Subject: Robot for next season's ball game

We write the control software for school robotics teams and look after their machines at events. One team needs a driven robot on wheels that collects and throws balls, with air-driven arms for climbing. We need a single robot, for one season.

It should pick up foam balls, 178 mm across and 140 g, from carpet while moving, over at least 450 mm of width. It carries three and throws them into a goal 2.5 m up from 4 m away. It should reach 3.5 m/s and turn on the spot. At the end it reaches for a round bar, 42 mm thick with its top 1.7 m above the floor, lifts itself clear within 15 s, and stays up when the power is cut.

The rules and the field fix the following:
- The frame's perimeter is at most 3,048 mm, and the mass at most 56 kg without battery and bumpers.
- In play nothing stands more than 300 mm past the frame. Folded, the robot passes under a 710 mm gate.
- Bumpers go all round without a gap, below 190 mm: 127 x 18 mm plywood boards, two 63 mm foam tubes and cloth. The boards are backed at least every 200 mm.
- The battery is sealed lead, 12 V 18 Ah, 181 x 76 x 167 mm and 5.8 kg.
- Air is stored at up to 8.3 bar and used at up to 4.1 bar.

Between matches we have a few minutes and hand tools. The battery must change without tools, and a wheel or drive belt without stripping the robot. Students handle it, so edges within reach must not cut.

This is a middle-priced machine: sound parts, nothing exotic. The maker is a small sheet-metal and machine shop. It won't pay for moulds or dies for one robot, and its tumbler takes pieces up to 300 mm long.

## Design

**What the rules leave me**

A frame of 692 x 830 mm has a perimeter of 3,044 mm, just inside the limit. The long way runs fore and aft, because folded arms and the ball lane both need length. My mass budget is 50 kg ready to play, but such budgets grow, so I size the climb for 570 N, or 58 kg.

**Driving and turning**

Four wheels at the corners would scrub sideways in every turn. I use six of 152.4 mm and hang the centre pair 3 mm lower, so the robot turns on a short wheelbase. Each side has two 12 V motors through 50/14 x 48/16 = 10.7:1. At 5,300 rpm that gives 495 rpm, or 3.95 m/s unloaded. At the controllers' limit a side gives 34 N m, so both push 2 x 34 / 0.076 = 890 N. That is more than the robot's weight, so the tyres should slip before the motors stall.

The 16-tooth gear carries 34 / 0.030 = 1,130 N on a 10 mm face. At module 1.25 that is about 310 MPa at the root, so the gears are hardened 42CrMo4.

The centre wheel sits on the gearbox's output shaft and drives the end wheels by toothed belts. Wheels and belts lie between two folded rails 85.7 mm apart.

**Getting a ball over an unbroken bumper**

The bumper has no gap, so balls must go over its top at 181 mm. A taped roller in front meets a ball (161 - 89) / 110, or about 41°, above its middle. It squeezes the ball into the 125 mm between itself and the bumper, and rolls it up to a second roller. The 4:1 gearmotor gives 2.3 x 24/14 = 3.9 N m at stall, or 188 N at the tape. The friction of a squeezed ball has to be measured.

Two cylinders of 25 mm bore fold the intake. Pulling 169 N each at 48 mm, they give 16 N m, against some 3 kg at 0.22 m, or 6.5 N m. The second roller's cover is hinged too. The two could collide, so reed switches let each move only when the other is out of the way.

Behind the bumper, two pairs of powered belts bring balls from the wide mouth to a lane 194 mm wide.

**Carrying and throwing**

Six rollers lie above a ramp with 138 to 154 mm under each, so a 178 mm ball is always gripped. Their line is 457 mm long. Three balls touching have centres 356 mm apart, so all three lie under it.

Two opposed flywheels would need two matched drives. I use one shaft with two 101.6 mm wheels under a fixed hood. The gap is 185 - 50.8 = 134 mm, a squeeze of 44 mm. The hood lets the ball go about 40° upward, between the arms. Without drag, the goal needs about 10 m/s. The tread runs at 30 m/s and a ball rolling on a fixed hood gets half of that at best. I expect 9 to 13 m/s. A steel disc on the shaft holds speed between shots.

**Reaching the bar from under a gate**

A telescopic mast would need several close-fitting stages to go from under 710 mm to the bar. Two links, folded flat along the robot, need only pins. The lower arms and forearms are 20 x 2 mm square tube, about 795 mm long. A brace ties both forearms, so the arms move together.

- **Shoulder:** four cylinders of 25 mm bore push 201 N each at 61 mm, or 49 N m. The arms weigh about 4 kg at 0.4 m, or 16 N m folded. This rises to about 25 N m if the forearms stand up first. The stroke ends at 58°. If a rod or pin gave way, the arms could swing on to about 110°, so toes on the shoulder gussets meet the stands' head plates just past the stroke.
- **Elbow:** four of 20 mm bore give 129 N x 32 mm x 4 = 16 N m folded, against about 9. At full stroke the lever shrinks to 16 mm and they give 8 N m, against an estimated 5. The stroke ends just short of 132°. If a rod or pin gave way, the forearms could swing on to about 199°, so a sleeve bolted between each pair of elbow gussets meets the lower arm at 132°.

Opening all eight takes 0.24 l at 5.1 bar absolute, or 1.2 l of free air. Two 0.5 l tanks give 3.8 l between 7.9 and 4.1 bar.

**Lifting the robot**

The cylinders can't do this: 570 N at 0.77 m is 440 N m. A winch pulls the brace down instead, and the arms only place the hooks. The 4 mm rope runs at 16 mm radius, so a pull equal to the weight needs 9.1 N m, and 13.7 with half as much again for a jerk. The motor, limited to 45 A, gives 16. A ratchet rated at 80 N m holds with the power off. A solenoid lifts its pawl while rope pays out.

Each forearm carries 285 N at the hook, at worst square to the tube and 258 mm from the brace's first rivet. That is 74 N m on the 654 mm³ left beside its holes, or 112 MPa, and 169 with the jerk. One hook alone would bring 337 MPa. The other tubes' 6063-T6 yields at about 170 MPa or more, which leaves no margin even on two hooks, so the forearms are 7075-T6, the alloy of the roller shafts. It yields at about 460 MPa, a third above the whole weight and the jerk on one hook, and adds only 25 g for the elbow cylinders to lift. Few dealers keep it as square tube, so it is ordered first.

**Making one robot without moulds**

Welding would soften the tubes beside each joint, and an event repair would need a welder. Plates and tubes are riveted or bolted.

Plates are 5052-H32, laser-cut and folded at 2 mm radius in 2 mm sheet and 4 mm in 3 mm sheet. Bearing seats are cut small and reamed. Most pieces up to 300 mm are tumbled, and most longer ones have their edges broken 0.3 mm on the router. That leaves the inner edges of the arm tubes' ends, the other sawn tubes and the centring belts' bracket, which are scraped by hand, the bracket before it is painted. Tubes are sawn and drilled in a jig. Gearbox housings, roller ends and tube plugs are sintered in PA12, which needs no mould. Roller and flywheel shafts are 7075 hexagon bar, and those of the gearboxes and winch are steel.

Motors, cylinders, valves, bearings, belts, chain and nearly all electronics are bought.

**Wires, tubes, assembly and service**

The controllers stand on one panel at the right, partly behind a clear guard. Battery current passes a 120 A breaker that is also the stop switch. Most motor leads run in bundles under the ramp, and are tied to uprights and plates where they reach moving parts. Air tubes loop at the shoulder.

The two drive sides are built first and joined by end rails and rods. Lane and shooter are built on the bench and drop in. Deck, air parts, panel, winch, intake and arms follow, and then the battery. For a wheel or belt, the side bumper and outer rail unbolt. A gearbox comes out downward through a 156 mm gap between the belly pans. A belt inside the lane is slower: two shafts must be drawn.

**Check against the brief**

- **Perimeter:** met, 3,044 mm.
- **Mass:** met. I estimate 57 kg complete, so about 51 without the battery alone, and about 46 without the bumpers' 5 kg of plywood too, against 56. My own 50 kg budget is missed. Shoulder locks will add to the 57 kg, so the climb, sized for 58, must be worked out again with them.
- **Gate:** met, about 663 mm folded.
- **Reach past the frame:** the intake meets it at about 255 mm. The arms are to be tested: if the elbows opened fully before the shoulders rose, the hooks would stand about 470 mm past the rear, and if the shoulders finished first, about 430 mm past the front. The throttles must keep them in step; if they can't, the arms need sensors by which the controller can stop either joint.
- **Bumpers:** met. The top is at 181 mm, and the longest unbacked stretch between pads is 182 mm.
- **Pickup width:** met at the floor, by 538 mm of taped roller. The second roller is 428 mm wide, so balls at the edges are to be tested, as is pickup on the move.
- **Three balls:** room is met; feeding is to be tested.
- **Goal:** to be tested; the low end of my speed estimate falls short. If the throws do too, the flywheel's motor needs a pulley of more than 24 teeth, and a belt to suit.
- **3.5 m/s:** not yet shown. At 12 V about 150 N is left for drag before gear losses, but at 11 V, with the battery under load, only about 40 N. It is to be tested; if it falls short, gears of 15 and 49 teeth in place of 14 and 50 fit the same centres and give 4.3 m/s unloaded.
- **Turning on the spot:** to be tested on carpet.
- **Bar:** reach is met, as the hook tips pass at about 1,900 mm and the throat takes a 42 mm bar. Hanging clear is to be tested, because the hooks hold ahead of the robot's middle and it will hang tail low. Before that, the tail's height at the winch's stop has to be worked out from the centre of mass.
- **15 s:** to be tested. Rope out and in takes 2 x 1.14 / 0.35 = 6.5 s unloaded.
- **Holding without power:** not yet met, and still to be tested. The ratchet holds the rope, at 9 to 16 N m of its 80, but the lower arms rest on air shut in the shoulder cylinders, which can leak. These cylinders need rod locks that grip by spring when power or air fails, and a valve that frees them while the arms move. The force to be held has to be worked out, the cylinders' pins must move to make room, and the valve needs a ninth output where the pneumatics module has eight. The model that follows doesn't have the locks yet, and must have them before it is released.
- **Air pressures:** met, 8.3 and 4.1 bar. The pressure switch stops the compressor at 7.9 bar, and if it sticks, the relief valve opens at 8.3. A valve for 8.6 bar would let the tanks pass the limit by 0.3. The early stop costs 0.4 l of stored air.
- **Battery:** met; a buckle and a plug, then a 75 mm lift clears its collar.
- **Wheel or belt change:** met; the time is to be tested.
- **Edges:** met, by tumbler and router, and by hand where these leave an edge sharp.
- **Cost:** not costed; the maker's and dealers' prices have yet to be asked for.

Two weak spots remain. Wound right in, the rope has only about 0.2 m of lever about the elbows, and its pull would pass the winch's 1 kN, so the winch's controller is set to stop the lift by its encoder with the arms half folded. With the intake folded, the second roller's cover still stands 88 mm past the frame, which matters if an event wants everything inside at the start; its organisers must be asked.

design.py (build123d, millimetres) builds the pieces and their assembly, and ends with product, the parts list, where each made piece names the folder of its shop programs. Its other words: bodies: what moves as one, the first standing still; joins: how the copies of a body hold; joints: a tree, each at 0 in the pose drawn; loops: pins that close a linkage; couples: gears, screws, belts and cables; rolls: how it runs on the floor; cables: drawn only; order: each copy with the way it comes from, and how far; show: about six seconds of the product at work; along: threaded on before the wire is fixed; yearly: how many are made in a year; spec: the ratings, loads, sizes and flows of such a product; drives: what moves each axis; tools: tool points with their payload. Part 1 of 6:

FILE: design.py
"""Competition robot for a ball game: six-wheel chassis, fold-down intake, conveyor, flywheel shooter and two air-driven climbing arms.

x points to the robot's left, y rearward, z up; the origin is on the floor under the centre axle.
A pair of numbers is a point (y, z) of the side view, unless its name says otherwise.
"""
import math
from collections import defaultdict, namedtuple
from contextlib import contextmanager
from functools import cache

from build123d import *


# Stock
SHEET, SECTION, SHAFT_ALLOY = "aluminium 5052-H32", "aluminium 6063-T6", "aluminium 7075-T6"
SHIM, THIN, THICK = 0.5, 2, 3
BEND_R = {THIN: 2, THICK: 4}
TUBE, TUBE_WALL = 20, 2
HEX_S, HEX_L, HEX_PLAY, END_PLAY = 9.525, 12.7, 0.15, 0.2  # 3/8 and 1/2 inch hexagon shafts
EDGE = 0.3  # broken edges of turned pieces, and of the large sheets and open tube ends that hands meet
SIDES = (1, -1)  # left, right
UP, DOWN, LEFT, RIGHT, FORE, AFT = (0, 0, 1), (0, 0, -1), (1, 0, 0), (-1, 0, 0), (0, -1, 0), (0, 1, 0)

# Fasteners
CLEAR = {4: 4.5, 5: 5.5, 6: 6.6}
PITCH = {4: 0.7, 5: 0.8, 6: 1, 8: 1.25}
RIVET_HOLE = {4: 4.1, 5: 5.1}
CAP_HEAD = {4: 7, 5: 8.5, 6: 10}
BUTTON_HEAD = {4: (7.6, 2.2), 5: (9.5, 2.75), 6: (10.5, 3.3)}
LOCK_NUT = {4: (7, 3.2, 5), 5: (8, 4.7, 6.2), 6: (10, 5.2, 7), 8: (13, 6.8, 9.2)}  # across flats, thread, height
TAPPING_HEAD = {2.9: (5.5, 2.4), 4.2: (8, 3.5)}
SCREW_LENGTHS = (8, 10, 12, 16, 20, 25, 30, 35, 40, 45, 50, 60, 70, 80, 90)
SHOULDER_BOLT = {5: (9, 3, 4, 7), 8: (13, 4, 6, 10), 10: (16, 5, 8, 13)}  # head, its height, thread, its length
WASHER = {5: (10, 5.3, 1), 6: (12, 6.4, 1.6), 8: (16, 8.4, 1.6), 10: (16, 10.1, 1.2)}  # outside, bore, thickness
LARGE_PIN, PIN, SMALL_PIN, PIN_PLAY = 10, 8, 5, 0.2
CLINCH_HOLE = 6.4
STAY_D, END_TAP, END_TAP_DEPTH = 10, 5, 14  # in the ends of shafts and bars

# Flanged inch ball bearings with extended inner rings (FR6ZZEE, FR8ZZEE): outside, flange, inner ring
BEARING = {HEX_S: (22.225, 24.6, 14), HEX_L: (28.575, 31.1, 18.5)}
SEAT = {size: round(outer - 0.015, 3) for size, (outer, _, _) in BEARING.items()}
BEARING_FLANGE, BEARING_BODY, RING_PROUD, RING_PLAY = 1.6, {HEX_S: 5.55, HEX_L: 6.35}, 0.4, 0.03
RING_OUT, RING_IN, LARGE_RING_IN = (width + RING_PROUD for width in (BEARING_FLANGE, BEARING_BODY[HEX_S], BEARING_BODY[HEX_L]))

# Toothed belts of 5 mm pitch (HTD 5M)
BELT_PITCH, BELT_BACK, PITCH_LINE = 5, 1.7, 0.57
GROOVE_R, GROOVE_DEPTH, TIP_R = 1.65, 2.15, 0.5
BELT_W, PULLEY_W = 9, 14
SMALL_TEETH, MIDDLE_TEETH, LARGE_TEETH = 14, 24, 30

# Planetary gearmotors of size 42
GEARMOTOR_D, GEARHEAD_L, MOTOR_CAN_L = 42, 42, 60
GEARMOTOR_PILOT, GEARMOTOR_CIRCLE = 22, 35
OUTPUT_COLLAR = THICK + RING_OUT


def toward(start, angle, along, across=0):
    """The point so far along a line that leaves start at that angle, and so far to its left."""
    a = math.radians(angle)
    return (start[0] + along * math.cos(a) - across * math.sin(a), start[1] + along * math.sin(a) + across * math.cos(a))


def bearing_to(a, b):
    return math.degrees(math.atan2(b[1] - a[1], b[0] - a[0]))


def gearmotor_holes(centre, count=2):
    return [toward(centre, 360 * k / count, GEARMOTOR_CIRCLE / 2) for k in range(count)]


def pulley_r(teeth):
    return teeth * BELT_PITCH / math.tau - PITCH_LINE


def belt_centres(belt, first, second):
    """Centre distance of two pulleys in a belt, from the three numbers of teeth."""
    free = (belt - (first + second) / 2) * BELT_PITCH
    return (free + math.sqrt(free ** 2 - 8 * ((first - second) * BELT_PITCH / math.tau) ** 2)) / 4


# Chassis
FRAME_X, FRAME_Y = 346, 415
RAIL_LOW, RAIL_TOP, RAIL_FLANGE = 52, 135, 28
RAIL_END = FRAME_Y - THICK - BEND_R[THICK] - 1
DECK = RAIL_TOP + THICK
INNER_WEB, STANDOFF_L, STANDOFF_D = 231, 85.7, 12.7  # the inner rail's inside face
BAY_IN = INNER_WEB + THICK
BAY_OUT = BAY_IN + STANDOFF_L
END_RAIL_TOP_W, GRID = 60, 25.4
INNER_ROW, OUTER_ROW, LOW_ROW = 249, 336, 217  # rows of holes in the rails' flanges
TOP_BOLT_Y, EDGE_BOLT_Y = 375, 398
STANDOFFS = [(s * y, 77) for s in SIDES for y in (110, 190)]
CROSS_RODS = [(s * 110, 116) for s in SIDES]
COVER_ROWS, COVER_BOLTS = (287, 306), (4 * GRID, 13 * GRID)  # the outer rail is bolted, and comes off for a belt or a wheel
WEB_Z, WEB_HOLE = (RAIL_LOW + RAIL_TOP) / 2, 50  # holes and windows in rails and pan save weight
INNER_WEB_HOLES = [(82, WEB_Z, 36), (183, 104, 28), (252, WEB_Z, 44), (350, WEB_Z, 44), (390, WEB_Z, 22)]  # y, z, diameter
PAN_X, PAN_Y, PAN_GAP = 228, 385, 78  # the gearboxes come out downward between the two pans
PAN_WINDOWS = {1: [(0, 128, 200, 66), (0, 238, 200, 98), (0, 344, 200, 56)], -1: [(0, -156, 200, 122), (0, -302, 200, 140)]}  # x, y, width, length
PAN_SIDE_WINDOW = (167, 234, 76, 272)
PAN_RIVET_Y = (-330, -200, -90, 90, 200, 330)
WHEEL_SLOT, COVER_IN, COVER_Y = (264, 299, 58), 240, 353

# Wheels and their belts
WHEEL_D, WHEEL_W, WHEEL_X, TREAD_T, TREAD_BLOCKS = 152.4, 25.4, 269.6, 6, 30
CENTRE_DROP = 3  # the centre wheels hang lower, so that it turns on the spot
DRIVE_TEETH, DRIVE_BELT, DRIVE_BELT_W, DRIVE_PULLEY_W = 42, 160, 15, 19.6
AXLE = (0, WHEEL_D / 2)
AXLE_RISE = math.degrees(math.asin(CENTRE_DROP / belt_centres(DRIVE_BELT, DRIVE_TEETH, DRIVE_TEETH)))
FRONT_AXLE, REAR_AXLE = (toward(AXLE, a, belt_centres(DRIVE_BELT, DRIVE_TEETH, DRIVE_TEETH)) for a in (180 - AXLE_RISE, AXLE_RISE))
WHEEL_CIRCLE, AXLE_BOLT_L = 47.6, 108

# Drive gearbox, 10.71:1
MODULE, BACKLASH = 1.25, 0.12
PRESSURE_ANGLE = 20  # 14.5 deg would undercut the pinion
PINION, CLUSTER_LARGE, CLUSTER_SMALL, OUTPUT = 14, 50, 16, 48
GEAR_W, WIDE_GEAR_W = 10, 12
CORNER_RELIEF = 0.6  # rounds the corners of the hardened bores
GEAR_CENTRES = MODULE * (CLUSTER_SMALL + OUTPUT) / 2
CLUSTER = toward(AXLE, 90, GEAR_CENTRES)
MOTOR_DIP = 21.6  # three teeth of the large cluster gear
MOTORS = [toward(CLUSTER, a, GEAR_CENTRES) for a in (-MOTOR_DIP, 180 + MOTOR_DIP)]
HOUSING_DEPTH = 38
GEAR_FACE = INNER_WEB - RING_OUT
GEAR_BACK = GEAR_FACE - GEAR_W - WIDE_GEAR_W
HOUSING_FLOOR = GEAR_BACK - RING_OUT
OUTPUT_JOURNAL, OUTPUT_TIP = GEAR_FACE - GEAR_W - HOUSING_FLOOR + RING_IN, (6, 13)
OUTPUT_HEXAGON, OUTER_JOURNAL = BAY_OUT - RING_OUT - END_PLAY - GEAR_FACE + GEAR_W, END_PLAY + RING_OUT + RING_IN
MOTOR_FACE = INNER_WEB - HOUSING_DEPTH
HOUSING_BOLTS = [(s * 45, z) for s in SIDES for z in (62, 148)]
HUMP_Y, HUMP_TOP, HUMP_LOW = 62, 162, 50
CIM_D, CIM_L, CIM_PILOT, CIM_CIRCLE, CIM_SHAFT, CIM_SHAFT_L = 63.5, 110, 19, 50.8, 8, 32
KEY, KEY_L, KEYED_BORE, CLIP_T = 2, 10, CIM_SHAFT + 0.05, 0.8
KEYWAY_TO = (CIM_SHAFT + KEY) / 2 + 0.1
ENCODER_D, ENCODER_L = 26, 12

# Arm stands
ARM_X = INNER_WEB - TUBE / 2
POST_FOOT, KNEE, RAKE, RAKER_L = (-150, 64), (-150, 350), 38, 192
POST_BOLTS = [(POST_FOOT[0], z) for z in (76, 118)]
RAKER_HEAD = toward(KNEE, 180 - RAKE, RAKER_L)
SHOULDER = (-412, 548)
UPRIGHT_FOOT = (SHOULDER[0], RAKER_HEAD[1] + TUBE / 2)
STRUT_L, UPRIGHT_L = RAKER_HEAD[0] - SHOULDER[0] + TUBE / 2, SHOULDER[1] + 10 - UPRIGHT_FOOT[1]
KNEE_PLATE_LOW, HEAD_PLATE_TOP = 180, 532
POST_RIVETS, KNEE_RIVETS, HEAD_RIVETS = (160, 210, 260), (22, 62), (138, 158, 178)  # along post and raker
STRUT_RIVETS, UPRIGHT_RIVETS = (25, 75, 108), (12, 42)
TIE, TIE_Y = 12, -356
BUSH_TIP, BUSH_D, BUSH_L = 11, 12, 20.4

# Arms
LOWER_START, LOWER_TILT, ELBOW_ALONG = (-424, 574), 2.7, 783
ELBOW = toward(LOWER_START, LOWER_TILT, ELBOW_ALONG)
FORE_START, FORE_TILT, FORE_L = (-426, 616), 1.5, 796
SHOULDER_RIVETS, SHOULDER_PIN_ALONG, ELBOW_BASE_ALONG = (12, 44, 87), 68, 501
SHOULDER_STOP, STOP_TOE = 58.5, (7, 34, 10)  # degrees, just past the cylinders' stroke; the toe's root and tip from the pivot, and its width
ELBOW_RIVETS, ELBOW_PIN_ALONG = (716, 756, 786), 734.5
ELBOW_STOP, STOP_D = 132, 10  # degrees, just past the cylinders' stroke; the stop's sleeve
STOP_SEAT = toward(ELBOW, LOWER_TILT + ELBOW_STOP, -17, -(TUBE + STOP_D) / 2)  # as it lies when the arms are folded
STUB_L, HOOK_LEG_L = 40, 76
HOOK_X = ARM_X + TUBE / 2 + STUB_L + THIN  # the hook leg's outer face
HOOK_RIVETS, STUB_RIVETS, LEG_RIVETS = (10, 38, 64, 90), (11, 30), (16, 40, 64)
BRACE_ALONG, BRACE_LEAN, BRACE_X, BRACE_DROP = 335, 72, 189, 218  # the diagonals' inner faces start at BRACE_X
HANGER_RIVETS, HANGER_W = (-36, -12, 12, 36), 98
DIAGONAL_GAP, DIAGONAL_TOP_RIVETS, DIAGONAL_LOW_RIVETS, BAR_RIVETS = 6, (12, 25, 38, 51), (160, 175, 190, 205), (18, 40)
DIAGONAL_UNDER_RIVETS = (*DIAGONAL_TOP_RIVETS[1:], 68, 81, 94)
DIAGONAL_L = BRACE_DROP / math.sin(math.radians(BRACE_LEAN)) - DIAGONAL_GAP + 12
BAR_X = BRACE_X - BRACE_DROP / math.tan(math.radians(BRACE_LEAN))
BAR_HALF = BAR_X - 7
CAMERA_ALONG, CAMERA_LENS = 80, 37
FRONT_CAMERA_X, FRONT_LENS = 32, (2, 32)  # on the cross tie
POST_TIE_Z, UPRIGHT_TIE_Z, TIED_LEAD, TIE_MOUNT = 290, 252, 5, (311, -308)
TRIPOD = (6.35, 1.27, 9.525)  # the camera's 1/4-20 tripod thread (ISO 1222): diameter, pitch, its screw's length

# Round air cylinders. Bores 20 and 25 are to ISO 6432, and have rod eyes on a lock nut, which sets the last tenths of their closed length
Bore = namedtuple("Bore", "barrel cap cap_l piston_l nose nose_l rod tail_pin tang eye_pin eye_w eye_d eye_l port")
CYLINDER = {25: Bore(27, 29, 18, 28, 22, 22, 10, PIN, 16, LARGE_PIN, 14, 28, 43, 9.7),  # 152 + stroke from pin to pin
            20: Bore(22, 27, 18, 23, 22, 20, 8, PIN, 16, PIN, 12, 24, 36, 9.7),  # 135 + stroke
            12: Bore(13.5, 18, 12, 24, 13, 8, 6, SMALL_PIN, 7.5, SMALL_PIN, 7.5, 12, 20, 5)}
TAIL_L, PORT_DEPTH, EYE_PLAY = 12, 4, 0.3
CYLINDER_OFFSET, PIN_BOLT_L = 31.5, 80
SHOULDER_BASE, SHOULDER_PIN = (-213, 421), toward(LOWER_START, LOWER_TILT, SHOULDER_PIN_ALONG)
ELBOW_BASE, ELBOW_PIN = toward(LOWER_START, LOWER_TILT, ELBOW_BASE_ALONG), toward(FORE_START, FORE_TILT, ELBOW_PIN_ALONG)
# bore, stroke, closed length from pin to pin
SHOULDER_CYLINDER = (25, 60, math.dist(SHOULDER_BASE, SHOULDER_PIN))  # its stroke ends with the hooks over the front of the frame
ELBOW_CYLINDER = (20, 100, math.dist(ELBOW_BASE, ELBOW_PIN))
AIR_TUBE, FITTING_HIGH, FITTING_REACH = 6, 15, 20
SHOULDER_SWIVEL = 25  # the elbows of a pair of shoulder cylinders point inward, at their Y fitting
TAIL_Y_FITTING, NOSE_Y_FITTING = ((-128, 433), 175), ((-203, 483), 150)  # centre, heading
SWITCH_D, SWITCH_L = 6, 20

# Winch
WINCH, RATCHET_TAIL = (-160, 402), (-124, 378)
KNEE_IN = ARM_X - TUBE / 2 - THICK

# Ball lane and conveyor
LANE_IN = 97
LANE_OUT = LANE_IN + THICK
LANE_FRONT, LANE_REAR, LANE_TOP = -256, 427, 409
LANE_FEET, LANE_FOOT_X, LANE_FOOT_RIVETS = ((-250, -170), (170, 340)), 115, (-238, -182, 182, 328)
LANE_LIP, LANE_LIP_BOLTS = (275, 410), (295, 390)
RAMP_CENTRE, RAMP_R, RAMP_SLOPE, RAMP_L, RAMP_TO = (88, 457), 300, 5.2, 458, -9  # the rollers squeeze a 178 ball all the way to the flywheel
RAMP_SLOT_X, RAMP_SLOTS, RAMP_HOLES = (25, 85), ((4, 148), (160, 304), (332, 446)), (-66, -52, -38, -24)  # beside the ball's track
RAMP_TANGENT = toward(RAMP_CENTRE, RAMP_SLOPE - 90, RAMP_R)
BAR, BAR_SCREW_X = 10, 70
# where sheets lie on cross bars: a point of the ball's side, and the direction toward the ball
RAMP_SUPPORTS = [(toward(RAMP_TANGENT, RAMP_SLOPE, -318), RAMP_SLOPE + 90)] + [(toward(RAMP_CENTRE, a, RAMP_R), a + 180) for a in (-76, -14)]
LANE_TIE, LANE_TIE_D = (-206, 307), 8
PIPE_D, PIPE_WALL, PLUG_L, PLUG_RIM, TWIN_W = 40, 2, 15, 2, 25
ROLLER_BELTS = ((68, 1), (78, 4), (78, 10), (56, 20), (53, 28))  # teeth, and slope to the next roller
ROLLERS = [(-240, 296)]
for teeth, slope in ROLLER_BELTS:
    ROLLERS.append(toward(ROLLERS[-1], slope, belt_centres(teeth, LARGE_TEETH, LARGE_TEETH)))
ROLLER_COLOURS = ("Yellow", "White", "Yellow", "White", "Black", "Yellow")
DRIVEN_ROLLER, COUNTED_ROLLER, CONVEYOR_TEETH, CONVEYOR_BELT = 4, 3, 36, 127
CONVEYOR_MOTOR = toward(ROLLERS[DRIVEN_ROLLER], -21, belt_centres(CONVEYOR_BELT, CONVEYOR_TEETH, SMALL_TEETH))
LEAD_HOLE, LEAD_BUSH = (315, 160), 25.4
WING_Y, WING_TOP, WING_X, WING_RIVETS = -258, 311, 247, [(-240, z) for z in (181, 222, 263)]

# Shooter
FLYWHEEL, FLYWHEEL_D, FLYWHEEL_W, DISC_D, DISC_W = (205, 449), 101.6, 44, 96, 8
HOOD_R, HOOD_FROM, HOOD_TO = 185, -9, 50  # squeezes a 178 ball by 44, which throws it at 9 to 13 m/s
HOOD_LIP_R, HOOD_RIM = 208, 224
HOOD_SUPPORTS = [(toward(FLYWHEEL, a, HOOD_R), a + 180) for a in (2, 45)]
BASE_X, BASE_FRONT, BASE_REAR, BASE_TOP, HOOD_TAB_Y = 152, 155, 436, LANE_TOP + THICK, 174
HOOD_HEXAGONS = [(344, 532, 15), (362, 502, 14), (370, 471, 14), (302, 506, 11), (314, 484, 9), (335, 493, 9), (322, 462, 11), (288, 524, 7), (268, 506, 6), (280, 492, 6),
                 (292, 478, 6), (296, 459, 6), (254, 494, 4.5), (263, 483, 4.5), (272, 471, 4.5), (243, 484, 4.5), (251, 471, 4.5), (310, 434, 7), (346, 439, 11), (373, 441, 9)]
FLYWHEEL_BELT, BRUSHLESS_L = 145, 58
FLYWHEEL_MOTOR = toward(FLYWHEEL, -58, belt_centres(FLYWHEEL_BELT, MIDDLE_TEETH, MIDDLE_TEETH))

# Winch: 06B chain from a gearmotor on the right lane side
CHAIN_PITCH, CHAIN_DEPTH, WINCH_TEETH, WINCH_PINION_TEETH, CHAIN_LINKS = 9.525, 4, 18, 10, 54
CHAIN_CENTRES = belt_centres(CHAIN_LINKS, WINCH_TEETH, WINCH_PINION_TEETH) * CHAIN_PITCH / BELT_PITCH
WINCH_MOTOR = toward(WINCH, -71, CHAIN_CENTRES)
WINCH_STANDOFFS, WINCH_STANDOFF_L = [toward(WINCH_MOTOR, a, 34) for a in (-10, 210, 280)], 40
WINCH_FACE = -LANE_OUT - WINCH_STANDOFF_L - THICK
SPROCKET_T, CHAIN_W, SET_SCREW_Z = 5.3, 13.5, 4  # the chain's width is over its pins (ISO 606)
CHAIN_Z = PULLEY_W - 0.5 - SPROCKET_T / 2
SPROCKET_X = WINCH_FACE + OUTPUT_COLLAR
DRUM_D, DRUM_WALL, DRUM_FLANGE_D, DRUM_SPIGOT_L, DRUM_SPIGOT_PLAY, DRUM_PIN = 28, 2, 44, 25, 0.2, 5
DRUM_FROM, DRUM_TO = SPROCKET_X + PULLEY_W + THICK, KNEE_IN - RING_OUT - THICK
DRUM_PIN_X, WINCH_END, RATCHET_W = DRUM_TO - DRUM_SPIGOT_L / 2, KNEE_IN + LARGE_RING_IN, 13
RATCHET_TOP = RING_OUT + RATCHET_W - 0.5
ROPE_D, ROPE_TURNS, ROPE_HOLES, EYE_R, THIMBLE_W = 4, 16, (40, 56), 19, 12  # four turns stay on the drum when the arms are up
SOLENOID = (27, 16, 26)  # on the ratchet's tail: how far out, across, long

# Intake
INTAKE_PIVOT, INTAKE_IN = (-382, 154), 281
INTAKE_OUT = INTAKE_IN + THICK
GUARD_TOP, GUARD_NOSE, GUARD_LOW = (-620, 288), (-663, 233), (-670, 176)  # the cover's outer corners; its chin ends above the ball's way to the roller
BROW, CHIN = bearing_to(GUARD_TOP, GUARD_NOSE), bearing_to(GUARD_NOSE, GUARD_LOW)
INSET = THIN + THICK + BEND_R[THICK]  # from a cover's outer face to where its end plate's flange starts
CROSS_SHAFT, CROSS_TUBE_D = (-580, 266), 16
INTAKE_MOTOR_BELT, INTAKE_ROLLER_BELT, GRIP_T = 40, 76, 1
INTAKE_MOTOR = toward(CROSS_SHAFT, 211, belt_centres(INTAKE_MOTOR_BELT, LARGE_TEETH, SMALL_TEETH))
INTAKE_ROLLER = toward(CROSS_SHAFT, 239, belt_centres(INTAKE_ROLLER_BELT, LARGE_TEETH, MIDDLE_TEETH))  # meets a ball 40 deg above its middle
INTAKE_TIE, INTAKE_HUB_D = (-650, 208), 12
LEAD_TIE_X = 200  # the motor's leads lie on the intake's tie rod, out of the balls' way
SPINE, SPINE_W, SPINE_TIE, SPINE_TIE_H = [(-455, 232), (-585, 297)], 16, 17, 20
DOUBLER_RIVETS = [(-452, 218), (-462, 205), (-447, 195), (-408, 192), (-393, 179)]
TAPE_X, TAPE_W, TAPE_T = 213, 42, 0.4
FORK_X, FORK_Y, FORK_RIVET_X = (288, 325.5), (-407, -366), 12 * GRID
INTAKE_BASE, INTAKE_PIN, INTAKE_CYLINDER_X, INTAKE_PIN_L = (-78, 158), (-426, 209), 271.5, 20
INTAKE_CYLINDER = (25, 100, math.dist(INTAKE_BASE, INTAKE_PIN) - 100)
LUG_X, LUG_RIVETS = INTAKE_CYLINDER_X + CYLINDER[25].tang / 2 + END_PLAY - INTAKE_PIN_L, (-4 * GRID, -3 * GRID)

# Inner roller under its hinged cover
INNER_IN = 219
INNER_OUT = INNER_IN + THICK
INNER_COVER = [(-388, 344), (-436, 347), (-466, 342), (-503, 311), (-503, 293)]
ROOF, SLANT = bearing_to(*INNER_COVER[:2]), bearing_to(*INNER_COVER[2:4])
INNER_HINGE, INNER_ROLLER, INNER_BELT = (-360, 306), (-477, 291), 37
INNER_MOTOR = toward(INNER_ROLLER, 42, belt_centres(INNER_BELT, MIDDLE_TEETH, SMALL_TEETH))  # close under the roof, out of the ball's way
# holes on either side of the middle: x, distance along the face, corner radius
SLANT_HEXAGONS = [(165, 29, 12), (139, 23, 7), (101, 33, 8), (82, 11, 6), (156, 9.5, 4), (129, 10, 4), (116, 22, 3.6), (91, 20, 3.6), (67, 17, 3), (56, 9, 3), (80, 39, 3.5), (139, 39, 3),
                  (115, 7, 2.4), (105, 19, 2.3), (41, 15, 2.5), (78, 27, 2.2), (27, 18, 2), (103, 9, 2), (33, 8, 2)]
SLANT_TRIANGLES = [(126, 36, 6.5), (56, 19, 4.5), (113, 14.5, 3), (176, 11, 5), (167, 9, 2.5), (143, 10, 2.5), (127, 22, 2.5), (147, 31, 2.5), (114, 41, 2.5), (87, 30, 2.5), (94, 7, 2.5), (67, 7, 2.5), (45, 7, 2.5)]
ROOF_HEXAGONS = [(152, 25, 14), (115, 35, 6), (114, 16, 5.5), (89, 28, 5), (72, 36, 3.5), (131, 11, 3.5), (91, 14, 3), (102, 9, 2.5), (131, 39, 2.5), (100, 40, 2.5), (74, 20, 3), (56, 32, 7), (60, 11, 3.5)]
STRIP_HOLES = [(191, 15), (210, 15)]  # spare, at the left end
UPRIGHT_X, UPRIGHT_Y, UPRIGHT_TOP, STAND_RIVETS, STAND_FOOT_RIVETS = 248, -348, 290, (165, 215, 270), (-13 * GRID, -11 * GRID)
STAND_X = UPRIGHT_X - TUBE / 2 - THIN
COVER_BASE, COVER_PIN, COVER_CYLINDER_X, SPACER_L = (-182, 195), (-371, 263), 227, 12
COVER_CYLINDER = (12, 25, math.dist(COVER_BASE, COVER_PIN))  # its stroke ends with the roller on a ball that lies on the bumper

# Centring belts across the mouth
CENTRING_FACE, CENTRING_Z, CENTRING_X, CENTRING_BELT, CENTRING_W = END_RAIL_TOP_W - FRAME_Y, 168, 203, 71, 39
IDLER_X = CENTRING_X - belt_centres(CENTRING_BELT, MIDDLE_TEETH, MIDDLE_TEETH)
IDLER_BEARING, IDLER_PRESS, IDLER_FOOT, IDLER_SLIDE = (6, 15, 5, 9), 0.05, (18, 4), 2  # 696: bore, outside, width, inner ring; the idler slides in a slot to tension its belts
IDLER_SEATS = (THICK + IDLER_FOOT[1] + 1, OUTPUT_COLLAR + CENTRING_W - 1)  # its bearings' outer faces, from the bracket's back
CENTRING_RIVETS = [k * GRID for k in (-6, -1, 1, 6)]

# Gearmotors
ROLLER_GEARMOTOR = "DC motor 775, 12 V 150 W, with planetary gearhead 4:1, 2.3 N m at stall"
CENTRING_GEARMOTOR = "DC motor 775, 12 V 150 W, with planetary gearhead 12:1, 6 N m at stall"
CONVEYOR_GEARMOTOR = "DC motor 775, 12 V 150 W, with planetary gearhead 9:1, 4.5 N m at stall"
WINCH_GEARMOTOR = "DC motor 775, 12 V 340 W, with planetary gearhead 50:1 and encoder, 26 N m at stall"
RATCHET_UNIT = "ratchet, 1/2 hex, holds 80 N m, with a release solenoid 12 V 3 W"

# Bumpers: a plywood board and two foam tubes in a cloth cover
BUMPER_LOW, BOARD_H, BOARD_T, FOAM_D, CLOTH = 52, 127, 18, 63, 1
BUMPER_H, BUMPER_T, BUMPER_END_R = BOARD_H + 2 * CLOTH, BOARD_T + FOAM_D + 2 * CLOTH, 14
BRACKET_W, BRACKET_SCREWS = 26, (14, 28)
BRACKET_REACH = FRAME_Y - CLOTH - EDGE_BOLT_Y  # the end boards bear on the frame; the brackets only carry the bumpers
BUMPER_X, BUMPER_Y = OUTER_ROW + BRACKET_REACH, EDGE_BOLT_Y + BRACKET_REACH
PAD_T, PAD_PITCH, PADS = BUMPER_X + CLOTH - FRAME_X, 200, 5  # the side boards bear on it through pads
SIDE_BUMPER_L, END_BUMPER_L, SIDE_BRACKET_Y = 2 * FRAME_Y, 2 * (BUMPER_X + BUMPER_T), 9 * GRID

# Battery deck
DECK_TOP, DECK_RIVETS = DECK + THIN, [(50, 168), (120, 168)]
BATTERY, BATTERY_SIZE, LID_H = (199, 290.5), (76, 181, 167), 22  # x, y of its centre
DECK_WINDOWS = [(BATTERY[0], 248, 50, 60), (BATTERY[0], 343, 50, 40), (128, 290, 28, 180), (149, 135, 50, 66)]  # x, y, width, length
COLLAR_Z, STRAP_Y, STRAP_W, STRAP_T = 205, 300, 25, 1.2
COLLAR_STUDS = [(188, 188, 0), (150, 300, 0), (8 * GRID, EDGE_BOLT_Y, THICK), (INNER_ROW, 10 * GRID, 2 * THICK)]  # x, y, metal under the deck
PLUG_X, PLUG_Y, PLUG_Z, PLUG_SIZE, PLUG_RIVET_Y = sum(COVER_ROWS) / 2, 196, 230, (37, 16, 42), 7 * GRID
BREAKER_BOLTS = [(COVER_ROWS[0], 4 * GRID), (COVER_ROWS[1], 6 * GRID)]
BREAKER = tuple(sum(c) / 2 for c in zip(*BREAKER_BOLTS))

# Air supply
COMPRESSOR, COMPRESSOR_BOLTS = (149, 113), [(149 + s * 20, y) for s in SIDES for y in (90, 180)]
OUTLET_Y, OUTLET_Z, OUTLET_SWIVEL = -56, 110, 20  # on the compressor's head; its elbow is turned outward
BRASS_BODY, BRASS_BORE, BRASS_HIGH, OUTLET_REACH, TEE_BRANCH, TEE_L = 14, 5, 13, 16, 24, 40  # G1/8 fittings
SHELF_TOP, SHELF_RIVETS = 285, [(-40, 264), (50, 264)]
MANIFOLD, MANIFOLD_SIZE, MANIFOLD_BOLTS, GAUGE_Y = (185, 28), (22, 84, 22), (-36, 36), -18
REGULATOR, REGULATOR_BOLTS, VENT = (185, -40), (-9, 9), (236, 166)
AIR_PORT = CYLINDER[25].port
TANK_X, TANK_Y, TANK_D, TANK_L, TANK_CLIP_Y, CLIP_FOOT = (-40, 40), 128, 66, 215, (175, 300), 8
VALVE_X, VALVES, VALVE_H, VALVE_PITCH, VALVE_BOLT_Z = 155, (-90, 334), 48, 16, 38
Y_HALF, Y_SPREAD = 18, 6.5

# Electronics panel
PANEL_T, PANEL_PILOT = 6, 2.3
PANEL_FACE = PANEL_T - INNER_WEB
PANEL_BOLTS, PANEL_STAYS = [(-POST_BOLTS[1][0], POST_BOLTS[1][1]), (220, 118)], [(120, 277), (190, 277)]
GUARD_BOLTS, GUARD_GAP = [(32, 168), (60, 530), (268, 455)], 20
MODULE_FOOT = 3.6
# name -> length, width, height, terminals along each long edge, centres on the panel
MODULES = {"Distribution panel": (193, 121, 39, 16, [(172, 208)]), "Robot controller": (146, 140, 33, 10, [(195, 356)]),
           "Speed controller": (64, 30, 20, 4, [(-8, 195 + 36 * k) for k in range(7)] + [(72, 303 + 36 * k) for k in range(4)]),
           "Pneumatics module": (69, 57, 20, 6, [(5, 475)]), "Voltage regulator": (56, 48, 20, 2, [(160, 458)]), "Radio": (90, 56, 28, 4, [(222, 516)])}
LAMP, LAMP_Z, LAMP_SCREWS = (-188, 92), 478, [(77, 456), (107, 456)]  # x, y of the signal lamp
SENSOR, SENSOR_BOARD, SENSOR_PITCH, BOARD_THICK = (171, 232), (28, 52), 42, 1.6
SENSOR_PLUG_Y = -8
SENSOR_BOLTS = [(SENSOR[0], SENSOR[1] + s * SENSOR_PITCH / 2) for s in SIDES]


# ---------------------------------------------------------------- sketches and features that many pieces share

def outline(points):
    """A face through corners (u, v) or (u, v, radius)."""
    corners, edges = [], []
    for k, (u, v, *radius) in enumerate(points):
        here = Vector(u, v)
        back, ahead = ((Vector(*points[j % len(points)][:2]) - here).normalized() for j in (k - 1, k + 1))
        half = math.radians(back.get_angle(ahead)) / 2
        if radius and radius[0]:
            r = radius[0]
            corners.append([here + back * (r / math.tan(half)), here + (back + ahead).normalized() * (r / math.sin(half) - r), here + ahead * (r / math.tan(half))])
        else:
            corners.append([here])
    for corner, following in zip(corners, corners[1:] + corners[:1]):
        if len(corner) == 3:
            edges.append(Edge.make_three_point_arc(*corner))
        if (following[0] - corner[-1]).length > 1e-5:
            edges.append(Edge.make_line(corner[-1], following[0]))
    face = Face(Wire(edges))
    return face if face.normal_at().Z > 0 else -face


def folded(points, thick):
    """Section of a folded sheet. The points run along one face, with the metal on their left; a third number is a rolled radius on that face."""
    near, far = [], []
    for k, (u, v, *rolled) in enumerate(points):
        before = bearing_to(points[k - 1], points[k]) if k else bearing_to(points[0], points[1])
        after = bearing_to(points[k], points[k + 1]) if k < len(points) - 1 else before
        turn = (after - before + 180) % 360 - 180
        r = rolled[0] if rolled else BEND_R[thick] + thick * (turn > 0)
        near.append((u, v, r if turn else 0))
        far.append((*toward((u, v), before + turn / 2, 0, thick / math.cos(math.radians(turn / 2))), r - math.copysign(thick, turn) if turn else 0))
    return outline(near + far[::-1])


def add_flange(plane, a, b, height, thick, side=1):
    """Folds a flange up (side 1) or down (-1) from the edge a-b of a plate that lies on the plane, left of that edge. Height is over the plate's outer face."""
    start, end = plane.from_local_coords((*a, 0 if side > 0 else thick)), plane.from_local_coords((*b, 0 if side > 0 else thick))
    run, reach = (end - start).normalized(), BEND_R[thick] + thick
    out = run.cross(plane.z_dir)
    section = Plane(start, x_dir=out, z_dir=out.cross(plane.z_dir * side)) * folded([(0, 0), (reach, 0), (reach, height)], thick)
    extrude(section, amount=(end - start).length, dir=run)


def cut_circles(points, d):
    with Locations(*points):
        Circle(d / 2, mode=Mode.SUBTRACT)


def cut_hexagons(holes, turn=30):
    for u, v, r in holes:
        with Locations((u, v)):
            RegularPolygon(r, 6, rotation=turn, mode=Mode.SUBTRACT)


def drill(seats, d, depth):
    """Holes that go down the z axes of the seats."""
    with Locations(*seats):
        Cylinder(d / 2, depth, align=(Align.CENTER, Align.CENTER, Align.MAX), mode=Mode.SUBTRACT)


def tap(seats, d=END_TAP, depth=END_TAP_DEPTH):
    """Blind tapped holes, drilled three pitches deeper than the thread."""
    core, deep = (d - PITCH[d]) / 2, depth + 3 * PITCH[d]
    section = Plane.XZ * outline([(0, 0), (d / 2, 0), (d / 2, -depth), (core, -depth), (core, -deep), (0, -deep - core / math.tan(math.radians(59)))])
    with Locations(*seats):
        add(Solid.revolve(section, 360, Axis.Z), mode=Mode.SUBTRACT)


def behind(seat, depth):
    return seat * Pos(0, 0, -depth) * Rot(180, 0, 0)


def add_round(d, z0, z1, mode=Mode.ADD, at=(0, 0)):
    with Locations((*at, (z0 + z1) / 2)):
        Cylinder(d / 2, z1 - z0, mode=mode)


def add_hexagon(flats, z0, z1, mode=Mode.ADD):
    corners = [toward((0, 0), 60 * k, flats / math.sqrt(3)) for k in range(6)]
    extrude(Plane.XY.offset(z0) * outline(corners), amount=z1 - z0, mode=mode)


def add_block(x0, x1, y0, y1, z0, z1, r=0, mode=Mode.ADD):
    extrude(Plane.XY.offset(z0) * outline([(x0, y0, r), (x1, y0, r), (x1, y1, r), (x0, y1, r)]), amount=z1 - z0, mode=mode)


def add_turned(profile):
    """Revolves the corners (radius, z) about z."""
    revolve(Plane.XZ * outline(profile), Axis.Z)


def at_x(x, point, side=1, spin=0):
    """A place whose z points to the robot's left (side 1) or right (-1), and whose x is turned by spin from rearward to upward."""
    return Plane((x, *point), x_dir=(0, *toward((0, 0), spin, 1)), z_dir=(side, 0, 0)).location


def at_y(x, y, z, side=1):
    return Plane((x, y, z), x_dir=LEFT, z_dir=(0, side, 0)).location


def at_z(x, y, z, side=1):
    return Plane((x, y, z), x_dir=LEFT, z_dir=(0, 0, side)).location


def on_line(x, start, angle, along, across=0, side=1):
    """A place beside a line of the side view; its z points to the line's left (side 1) or right, its x along the line."""
    return Plane((x, *toward(start, angle, along, across)), x_dir=(0, *toward((0, 0), angle, 1)), z_dir=(0, *toward((0, 0), angle, 0, side))).location


def other_hand(part):
    with BuildPart() as mirrored:
        add(part.mirror(Plane.YZ))
    return mirrored.part


def square_tube(length, across=(), through=(), mitres=(0, 0), size=TUBE, wall=TUBE_WALL, access=(), open_ends=False):
    """A tube along x. across: holes (x, d) through both side walls; access: through the one toward +y; through: holes (x, d, depth) from the top; mitres lean the tops of the ends toward +x."""
    start, end = (size / 2 * math.tan(math.radians(m)) for m in mitres)
    with BuildPart() as tube:
        extrude(Plane.XZ * outline([(-start, -size / 2), (length - end, -size / 2), (length + end, size / 2), (start, size / 2)]), amount=size / 2, both=True)
        add_block(-size, length + size, wall - size / 2, size / 2 - wall, wall - size / 2, size / 2 - wall, mode=Mode.SUBTRACT)
        if open_ends:
            chamfer([edge for face in tube.faces().filter_by(Axis.X) for edge in face.edges()], EDGE)  # hands meet them
        for x, d in across:
            drill([at_y(x, size / 2, 0)], d, size)
        for x, d in access:
            drill([at_y(x, size / 2, 0)], d, wall)
        for x, d, depth in through:
            drill([Pos(x, 0, size / 2)], d, depth)
    return tube.part


def sleeve(d, bore, length):
    with BuildPart() as part:
        add_round(d, 0, length)
        add_round(bore, 0, length, Mode.SUBTRACT)
    return part.part


def turned_sleeve(d, bore, length):
    with BuildPart() as part:
        add(sleeve(d, bore, length))
        chamfer(part.edges().filter_by(GeomType.CIRCLE).group_by(SortBy.RADIUS)[-1], EDGE)
    return part.part


def hex_shaft(flats, length, tapped=END_TAP):
    """Its ends are chamfered over the corners, to find their bores."""
    tip, lead = flats / 2 - EDGE, flats / 2 + EDGE
    with BuildPart() as shaft:
        add_hexagon(flats, 0, length)
        revolve(Plane.XZ * outline([(0, 0), (tip, 0), (flats, lead), (flats, length - lead), (tip, length), (0, length)]), Axis.Z, mode=Mode.INTERSECT)
        if tapped:
            tap([at_z(0, 0, length), at_z(0, 0, 0, -1)], tapped)
    return shaft.part


def cut_sintered_bore(length):
    """A hexagon bore for the small shafts, with a lead-in at each end."""
    flats = HEX_S + 2 * HEX_PLAY
    mouth = flats / math.sqrt(3) + EDGE
    add_hexagon(flats, 0, length, Mode.SUBTRACT)
    with Locations(Pos(0, 0, length), at_z(0, 0, 0, -1)):
        Cone(mouth - 2, mouth, 2, align=(Align.CENTER, Align.CENTER, Align.MAX), mode=Mode.SUBTRACT)


@cache
def belt_teeth(teeth):
    """Round-bottomed HTD 5M grooves, which open out over rounded tips."""
    with BuildSketch() as rim:
        Circle(pulley_r(teeth))
        with PolarLocations(pulley_r(teeth) - GROOVE_DEPTH + GROOVE_R, teeth):
            Circle(GROOVE_R, mode=Mode.SUBTRACT)
        fillet(rim.vertices(), TIP_R)
    return rim.sketch.face()


def add_toothed_rim(teeth, z0, width=BELT_W + 1):
    """A pulley's teeth between two flanges, from z0 up."""
    extrude(Plane.XY.offset(z0 + 1) * belt_teeth(teeth), amount=width, dir=UP)
    for z in (z0, z0 + 1 + width):
        add_round(2 * pulley_r(teeth) + 5, z, z + 1)


# ---------------------------------------------------------------- standard parts

@cache
def make_cap_screw(d, length):
    with BuildPart() as screw:
        add_turned([(0, -length), (d / 2 - 0.6, -length), (d / 2, 0.6 - length), (d / 2, 0), (CAP_HEAD[d] / 2, 0), (CAP_HEAD[d] / 2, d), (0, d)])
        add_hexagon(d - 1, 0.45 * d, d, Mode.SUBTRACT)
    return screw.part


@cache
def make_button_screw(d, length):
    head, high = BUTTON_HEAD[d]
    with BuildPart() as screw:
        add_turned([(0, -length), (d / 2 - 0.6, -length), (d / 2, 0.6 - length), (d / 2, 0), (head / 2, 0), (head / 2, 0.3 * high), (0.27 * head, high), (0, high)])
        add_hexagon(0.6 * d, 0.4 * high, high, Mode.SUBTRACT)
    return screw.part


@cache
def make_tapping_screw(d, length):
    head, high = TAPPING_HEAD[d]
    with BuildPart() as screw:
        add_turned([(0, -length), (0.1 * d, -length), (d / 2, 0.8 * d - length), (d / 2, 0), (head / 2, 0), (head / 2, 0.58 * high), (0.33 * head, high), (0, high)])
    return screw.part


@cache
def make_set_screw(d, length):
    with BuildPart() as screw:
        add_turned([(0, -length), (d / 2 - 0.6, -length), (d / 2, 0.6 - length), (d / 2, 0), (0, 0)])
        add_hexagon(d / 2, -0.4 * length, 0, Mode.SUBTRACT)
    return screw.part


@cache
def make_shaft_screw(d, head):
    with BuildPart() as screw:
        add_turned([(0, -10), (d / 2, -10), (d / 2, 0), (head / 2, 0), (head / 2, 1), (0.9 * d, 1), (0.55 * d, 3), (0, 3)])
        add_hexagon(0.6 * d, 1, 3, Mode.SUBTRACT)
    return screw.part


@cache
def make_magnet_screw():
    """Its head carries the magnet that the roller's encoder reads."""
    with BuildPart() as screw:
        add_round(END_TAP, -10, 0)
        add_round(13, 0, 1)
        add_hexagon(10, 1, 4.5)
    return screw.part


@cache
def make_shoulder_bolt(d, length):
    head, high, thread, reach = SHOULDER_BOLT[d]
    with BuildPart() as bolt:
        add_round(head, 0, high)
        add_round(d - 0.03, -length, 0)
        add_round(thread, -length - reach, -length)
        add_hexagon(d / 2, high / 3, high, Mode.SUBTRACT)
    return bolt.part


@cache
def make_lock_nut(d):
    flats, thread, high = LOCK_NUT[d]
    with BuildPart() as nut:
        add_hexagon(flats, 0, thread)
        add_round(0.9 * flats, thread, high)
        add_round(d, 0, high, Mode.SUBTRACT)
    return nut.part


@cache
def make_clinch_nut():
    with BuildPart() as nut:
        add_turned([(2.5, -0.9), (CLINCH_HOLE / 2, -0.9), (CLINCH_HOLE / 2, 0), (4.35, 0), (4.35, 2), (2.5, 2)])
    return nut.part


@cache
def make_washer(d):
    return sleeve(*WASHER[d])


@cache
def make_rivet(d, grip):
    head, high = 0.875 * d, 0.6 * d
    with BuildPart() as rivet:
        add_turned([(0, high), (0.4 * head, high), (head, 0.3 * high), (head, 0), (d / 2, 0), (d / 2, -grip), (head, -grip), (0.4 * head, -grip - high), (0, -grip - high)])
    return rivet.part


@cache
def make_outer_ring(size):
    seat, flange, ring = BEARING[size]
    with BuildPart() as outer:
        add_turned([(ring / 2 + 0.1, BEARING_FLANGE), (flange / 2, BEARING_FLANGE), (flange / 2, 0), (seat / 2, 0), (seat / 2, 0.3 - BEARING_BODY[size]),
                    (seat / 2 - 0.3, -BEARING_BODY[size]), (ring / 2 + 0.1, -BEARING_BODY[size])])
    return outer.part


@cache
def make_inner_ring(size, hexagon=True):
    back = -BEARING_BODY[size] - RING_PROUD
    with BuildPart() as inner:
        add_round(BEARING[size][2], back, RING_OUT)
        (add_hexagon if hexagon else add_round)(size + RING_PLAY, back, RING_OUT, Mode.SUBTRACT)
    return inner.part


@cache
def make_pulley(teeth, flats=HEX_S):
    with BuildPart() as pulley:
        add_toothed_rim(teeth, 1)
        add_round(BEARING[flats][2], 0, PULLEY_W)
        add_hexagon(flats + HEX_PLAY, 0, PULLEY_W, Mode.SUBTRACT)
    return pulley.part


def band(first_r, second_r, centres, width, thick):
    """A closed belt or chain on two wheels, the first at the origin and the second along x."""
    lean = math.degrees(math.acos((first_r - second_r) / centres))
    with BuildPart() as belt:
        for grow, mode in ((thick, Mode.ADD), (0, Mode.SUBTRACT)):
            a, b = ([toward(centre, angle, r + grow) for angle in (lean, middle, -lean)] for centre, r, middle in (((0, 0), first_r, 180), ((centres, 0), second_r, 0)))
            with BuildSketch():
                with BuildLine():
                    ThreePointArc(*a)
                    Line(a[2], b[2])
                    ThreePointArc(*b[::-1])
                    Line(b[0], a[0])
                make_face()
            extrude(amount=width / 2, both=True, mode=mode)
    return belt.part


@cache
def make_belt(teeth, first, second, width=BELT_W):
    return band(pulley_r(first), pulley_r(second), belt_centres(teeth, first, second), width, BELT_BACK)


@cache
def make_gearhead():
    with BuildPart() as head:
        add_round(GEARMOTOR_D, -GEARHEAD_L, 0)
        add_round(GEARMOTOR_PILOT, 0, 2)
        add_round(12.1, -15, 2, Mode.SUBTRACT)
        drill([Pos(*p) for p in gearmotor_holes((0, 0), 4)], 4, 10)
    return head.part


@cache
def make_motor_can():
    back = -GEARHEAD_L - MOTOR_CAN_L
    with BuildPart() as can:
        add_round(GEARMOTOR_D, back, -GEARHEAD_L)
        add_round(15, back - 4, back)
        for s in SIDES:
            add_block(s * 14 - 0.5, s * 14 + 0.5, -2.5, 2.5, back - 6, back)
    return can.part


@cache
def make_gearmotor_output(length=PULLEY_W):
    with BuildPart() as shaft:
        add_round(12, -15, OUTPUT_COLLAR)
        add_hexagon(HEX_S, OUTPUT_COLLAR, OUTPUT_COLLAR + length - END_PLAY)
        drill([Pos(0, 0, OUTPUT_COLLAR + length - END_PLAY)], END_TAP, 12)
    return shaft.part


# ---------------------------------------------------------------- chassis

def grid(half, keep_clear=(), gap=10):
    """Places of the one-inch hole pattern from -half to half, less those beside other holes."""
    count = int(half / GRID)
    return [k * GRID for k in range(-count, count + 1) if all(abs(abs(k * GRID) - c) > gap for c in keep_clear)]


@cache
def make_end_rail():
    top, low = DECK, RAIL_LOW - THICK
    with BuildPart() as rail:
        section = folded([(END_RAIL_TOP_W - FRAME_Y, top), (-FRAME_Y, top), (-FRAME_Y, low), (RAIL_FLANGE - FRAME_Y, low)], THICK)
        extrude(Plane.YZ * section, amount=FRAME_X, both=True)
        drill([at_y(62 * k, -FRAME_Y, WEB_Z, -1) for k in range(-5, 6)], WEB_HOLE, THICK)
        drill([Pos(x, -y, top) for x in grid(FRAME_X, (INNER_ROW, OUTER_ROW)) for y in (TOP_BOLT_Y, EDGE_BOLT_Y)], RIVET_HOLE[5], THICK)
        drill([Pos(s * x, -y, top) for s in SIDES for x, y in ((INNER_ROW, TOP_BOLT_Y), (INNER_ROW, EDGE_BOLT_Y), (OUTER_ROW, TOP_BOLT_Y))], CLEAR[5], THICK)
        drill([Pos(s * x, -EDGE_BOLT_Y, RAIL_LOW) for s in SIDES for x in (LOW_ROW, OUTER_ROW)], CLEAR[5], THICK)
    return rail.part


@cache
def make_inner_rail():
    reach = BEND_R[THICK] + THICK
    top, low, web = RAIL_TOP - reach, RAIL_LOW + reach, Plane.YZ.offset(INNER_WEB)
    half = [(HUMP_Y - 6, HUMP_LOW, 4), (HUMP_Y - 2, low), (RAIL_END, low), (RAIL_END, top), (HUMP_Y - 4, top), (HUMP_Y - 8, HUMP_TOP, 10)]
    with BuildPart() as rail:
        with BuildSketch(web):
            add(outline(half + [(-y, *rest) for y, *rest in half[::-1]]))
            cut_circles([AXLE], SEAT[HEX_L])
            cut_circles([CLUSTER], SEAT[HEX_S])
            cut_circles([FRONT_AXLE, REAR_AXLE], HEX_S + 0.2)
            cut_circles(STANDOFFS + CROSS_RODS, CLEAR[6])
            cut_circles(HOUSING_BOLTS + sorted({(s * y, z) for s in SIDES for y, z in POST_BOLTS + PANEL_BOLTS}), CLEAR[5])
            for y, z, d in INNER_WEB_HOLES:
                cut_circles([(s * y, z) for s in SIDES], d)
        extrude(amount=THICK)
        for a, b in ((HUMP_Y + 2, RAIL_END), (-RAIL_END, -HUMP_Y - 2)):
            add_flange(web, (b, top), (a, top), RAIL_FLANGE, THICK)
            add_flange(web, (a, low), (b, low), RAIL_FLANGE, THICK, -1)
        drill([Pos(INNER_ROW, y, RAIL_TOP) for y in grid(COVER_Y) if abs(y) > HUMP_Y + 8], RIVET_HOLE[5], THICK)
        drill([Pos(INNER_ROW, s * TOP_BOLT_Y, RAIL_TOP) for s in SIDES], CLEAR[5], THICK)
        drill([Pos(INNER_ROW, s * EDGE_BOLT_Y, RAIL_TOP) for s in SIDES], CLINCH_HOLE, THICK)
        drill([Pos(LOW_ROW, s * EDGE_BOLT_Y, RAIL_LOW + THICK) for s in SIDES], CLEAR[5], THICK)
        drill([Pos(LOW_ROW, y, RAIL_LOW + THICK) for y in PAN_RIVET_Y], RIVET_HOLE[5], THICK)
    return rail.part

@cache
def make_outer_rail():
    with BuildPart() as rail:
        section = folded([(FRAME_X, RAIL_TOP), (BAY_OUT, RAIL_TOP), (BAY_OUT, RAIL_LOW), (FRAME_X, RAIL_LOW)], THICK)
        extrude(Plane.XZ * section, amount=RAIL_END, both=True)
        with BuildSketch(Plane.YZ.offset(BAY_OUT)):
            for points, d in (([AXLE], SEAT[HEX_S]), ([FRONT_AXLE, REAR_AXLE], HEX_S + 0.2), (STANDOFFS, CLEAR[6]), (CROSS_RODS, 11), ([(s * y, WEB_Z) for s in SIDES for y in (60, 150, 243, 350)], WEB_HOLE)):
                with Locations(*points):
                    Circle(d / 2)
        extrude(amount=THICK, mode=Mode.SUBTRACT)
        drill([Pos(OUTER_ROW, y, RAIL_TOP) for y in grid(COVER_Y, [SIDE_BRACKET_Y, *COVER_BOLTS])], RIVET_HOLE[5], THICK)
        drill([Pos(OUTER_ROW, s * SIDE_BRACKET_Y, RAIL_TOP) for s in SIDES], CLINCH_HOLE, THICK)
        drill([Pos(OUTER_ROW, s * y, z) for s in SIDES for y, z in (*((y, RAIL_TOP) for y in (*COVER_BOLTS, TOP_BOLT_Y)), (EDGE_BOLT_Y, RAIL_LOW + THICK))], CLEAR[5], THICK)
    return rail.part


@cache
def make_wheel_cover():
    inside, outside, half = WHEEL_SLOT
    with BuildPart() as cover:
        with BuildSketch(Plane.XY.offset(RAIL_TOP)):
            add(outline([(COVER_IN, -COVER_Y, 2), (inside, -COVER_Y, 2), (inside, FRONT_AXLE[0] + half, 2), (outside, FRONT_AXLE[0] + half, 2), (outside, -COVER_Y, 2), (FRAME_X, -COVER_Y, 2),
                         (FRAME_X, COVER_Y, 2), (outside, COVER_Y, 2), (outside, REAR_AXLE[0] - half, 2), (inside, REAR_AXLE[0] - half, 2), (inside, COVER_Y, 2), (COVER_IN, COVER_Y, 2)]))
            with Locations(((inside + outside) / 2, 0)):
                RectangleRounded(outside - inside, 2 * half, 2, mode=Mode.SUBTRACT)
            cut_circles([(INNER_ROW, y) for y in grid(COVER_Y)] + [(OUTER_ROW, y) for y in grid(COVER_Y, [SIDE_BRACKET_Y, *COVER_BOLTS])], RIVET_HOLE[5])
            cut_circles([(x, s * (4 + k / 2) * GRID) for x in COVER_ROWS for s in SIDES for k in range(-1, 7)], RIVET_HOLE[5])
            cut_circles([(OUTER_ROW, s * y) for s in SIDES for y in (SIDE_BRACKET_Y, *COVER_BOLTS)], CLEAR[5])
        extrude(amount=THICK)
    return cover.part


def pan(end):
    x, y, *size = PAN_SIDE_WINDOW
    with BuildPart() as plate:
        with BuildSketch(Plane.XY.offset(RAIL_LOW - THIN)):
            with Locations((0, end * (PAN_Y + PAN_GAP) / 2)):
                RectangleRounded(2 * PAN_X, PAN_Y - PAN_GAP, 5)
            for u, v, wide, long in PAN_WINDOWS[end] + [(s * x, end * y, *size) for s in SIDES]:
                with Locations((u, v)):
                    RectangleRounded(wide, long, 12, mode=Mode.SUBTRACT)
            for columns, rows, d in (((LOW_ROW, -LOW_ROW), PAN_RIVET_Y, RIVET_HOLE[5]), ((LANE_FOOT_X, -LANE_FOOT_X), LANE_FOOT_RIVETS, RIVET_HOLE[4]), (TANK_X, TANK_CLIP_Y, CLEAR[4])):
                if holes := [(u, v) for u in columns for v in rows if end * v > 0]:
                    cut_circles(holes, d)
        extrude(amount=THIN)
    return plate.part


@cache
def make_belly_pan():
    return pan(1)


@cache
def make_front_belly_pan():
    return pan(-1)


def tapped_rod(d, length, size=END_TAP):
    with BuildPart() as rod:
        add_round(d, 0, length)
        tap([at_z(0, 0, length), at_z(0, 0, 0, -1)], size, END_TAP_DEPTH + size - END_TAP)
    return rod.part


@cache
def make_rail_standoff():
    return tapped_rod(STANDOFF_D, STANDOFF_L, 6)


@cache
def make_cross_rod():
    return tapped_rod(STAY_D, 2 * INNER_WEB, 6)


@cache
def make_wheel_core():
    rim, seat = WHEEL_D / 2 - TREAD_T, SEAT[HEX_S] / 2
    with BuildPart() as core:
        add_turned([(seat, 0), (30, 0), (30, 9), (rim - 5, 9), (rim - 5, 0), (rim, 0), (rim, WHEEL_W), (rim - 5, WHEEL_W), (rim - 5, WHEEL_W - 9), (30, WHEEL_W - 9), (30, WHEEL_W), (seat, WHEEL_W)])
        with PolarLocations(47.5, 6, 30):
            Cylinder(15, 3 * WHEEL_W, mode=Mode.SUBTRACT)
        drill([Pos(*toward((0, 0), 60 * k, WHEEL_CIRCLE / 2), WHEEL_W) for k in range(6)], 3.3, WHEEL_W)
    return core.part


@cache
def make_tread():
    with BuildPart() as tread:
        add_round(WHEEL_D, 0, WHEEL_W)
        add_round(WHEEL_D - 2 * TREAD_T, 0, WHEEL_W, Mode.SUBTRACT)
        for row in (0, 1):
            with Locations((0, 0, (0.2 + 0.6 * row) * WHEEL_W)), PolarLocations(WHEEL_D / 2, TREAD_BLOCKS, row * 180 / TREAD_BLOCKS):
                Box(4, 5, 0.4 * WHEEL_W, mode=Mode.SUBTRACT)
    return tread.part


@cache
def make_wheel_pulley(hub=False):
    """Its back lies on the wheel. With hub it has a hexagon bore, and reaches to the bearing beside it."""
    with BuildPart() as pulley:
        add_toothed_rim(DRIVE_TEETH, DRIVE_PULLEY_W - DRIVE_BELT_W - 3, DRIVE_BELT_W + 1)
        add_round(60, 0, 2)
        add_round(57, 6, DRIVE_PULLEY_W, Mode.SUBTRACT)
        if hub:
            add_round(BEARING[HEX_L][2], 0, BAY_OUT - RING_OUT - WHEEL_X - WHEEL_W)
            add_hexagon(HEX_L + HEX_PLAY, 0, 30, Mode.SUBTRACT)
        else:
            add_round(BEARING[HEX_S][1] + 0.4, 0, 6, Mode.SUBTRACT)
        drill([Pos(*toward((0, 0), 120 * k, WHEEL_CIRCLE / 2), 6) for k in range(3)], CLEAR[4], 6)
    return pulley.part


@cache
def make_axle_bolt():
    with BuildPart() as bolt:
        add_hexagon(14.3, 0, 6)
        add_round(HEX_S, -AXLE_BOLT_L, 0)
    return bolt.part


@cache
def make_axle_nut():
    with BuildPart() as nut:
        add_hexagon(14.3, 0, 8)
        add_round(13, 8, 11)
        add_round(HEX_S, 0, 11, Mode.SUBTRACT)
    return nut.part


@cache
def make_inner_axle_spacer():
    return turned_sleeve(14, 9.7, WHEEL_X - RING_OUT - BAY_IN)


@cache
def make_outer_axle_spacer():
    return turned_sleeve(14, 9.7, BAY_OUT - RING_OUT - WHEEL_X - WHEEL_W)


@cache
def make_bearing_spacer():
    return turned_sleeve(14, 9.7, WHEEL_W - 2 * RING_IN)


@cache
def make_gear_spacer():
    return turned_sleeve(14, 9.7, WIDE_GEAR_W)


@cache
def make_hub_spacer():
    return turned_sleeve(18, 14.8, 2 * WHEEL_X + WHEEL_W + RING_OUT - BAY_OUT - INNER_WEB - LARGE_RING_IN)


def gear_outline(teeth):
    """Involute teeth, the first one on the x axis."""
    pitch, angle = MODULE * teeth / 2, math.radians(PRESSURE_ANGLE)
    base, root, tip = pitch * math.cos(angle), pitch - 1.25 * MODULE, pitch + MODULE
    involute = lambda r: math.tan(a := math.acos(min(base / r, 1))) - a
    half = lambda r: math.degrees((math.pi * MODULE / 2 - BACKLASH) / (2 * pitch) + involute(pitch) - involute(r))
    start = max(base, root)
    radii = [root] * (root < base) + [start + (tip - start) * k / 3 for k in range(4)]
    return outline([toward((0, 0), 360 * k / teeth + side * half(r), r) for k in range(teeth) for side in (-1, 1) for r in radii[::-side]])


def hex_gear(teeth, width, flats):
    with BuildPart() as gear:
        extrude(gear_outline(teeth), amount=width)
        if teeth >= OUTPUT:
            drill([Pos(*toward((0, 0), 30 + 60 * k, 18), width) for k in range(6)], 13, width)
        add_hexagon(flats + HEX_PLAY, 0, width, Mode.SUBTRACT)
        drill([Pos(*toward((0, 0), 60 * k, (flats + HEX_PLAY) / math.sqrt(3)), width) for k in range(6)], 2 * CORNER_RELIEF, width)
    return gear.part


@cache
def make_output_gear():
    return hex_gear(OUTPUT, GEAR_W, HEX_L)


@cache
def make_large_cluster_gear():
    return hex_gear(CLUSTER_LARGE, GEAR_W, HEX_S)


@cache
def make_small_cluster_gear():
    return hex_gear(CLUSTER_SMALL, WIDE_GEAR_W, HEX_S)


def cut_keyed_bore(length):
    """For the 8 mm motor shaft with its 2 mm key."""
    add_round(KEYED_BORE, 0, length, Mode.SUBTRACT)
    add_block(0, KEYWAY_TO, -KEY / 2, KEY / 2, 0, length, mode=Mode.SUBTRACT)


@cache
def make_pinion():
    with BuildPart() as gear:
        extrude(gear_outline(PINION), amount=GEAR_W + 1)
        cut_keyed_bore(GEAR_W + 1)
    return gear.part
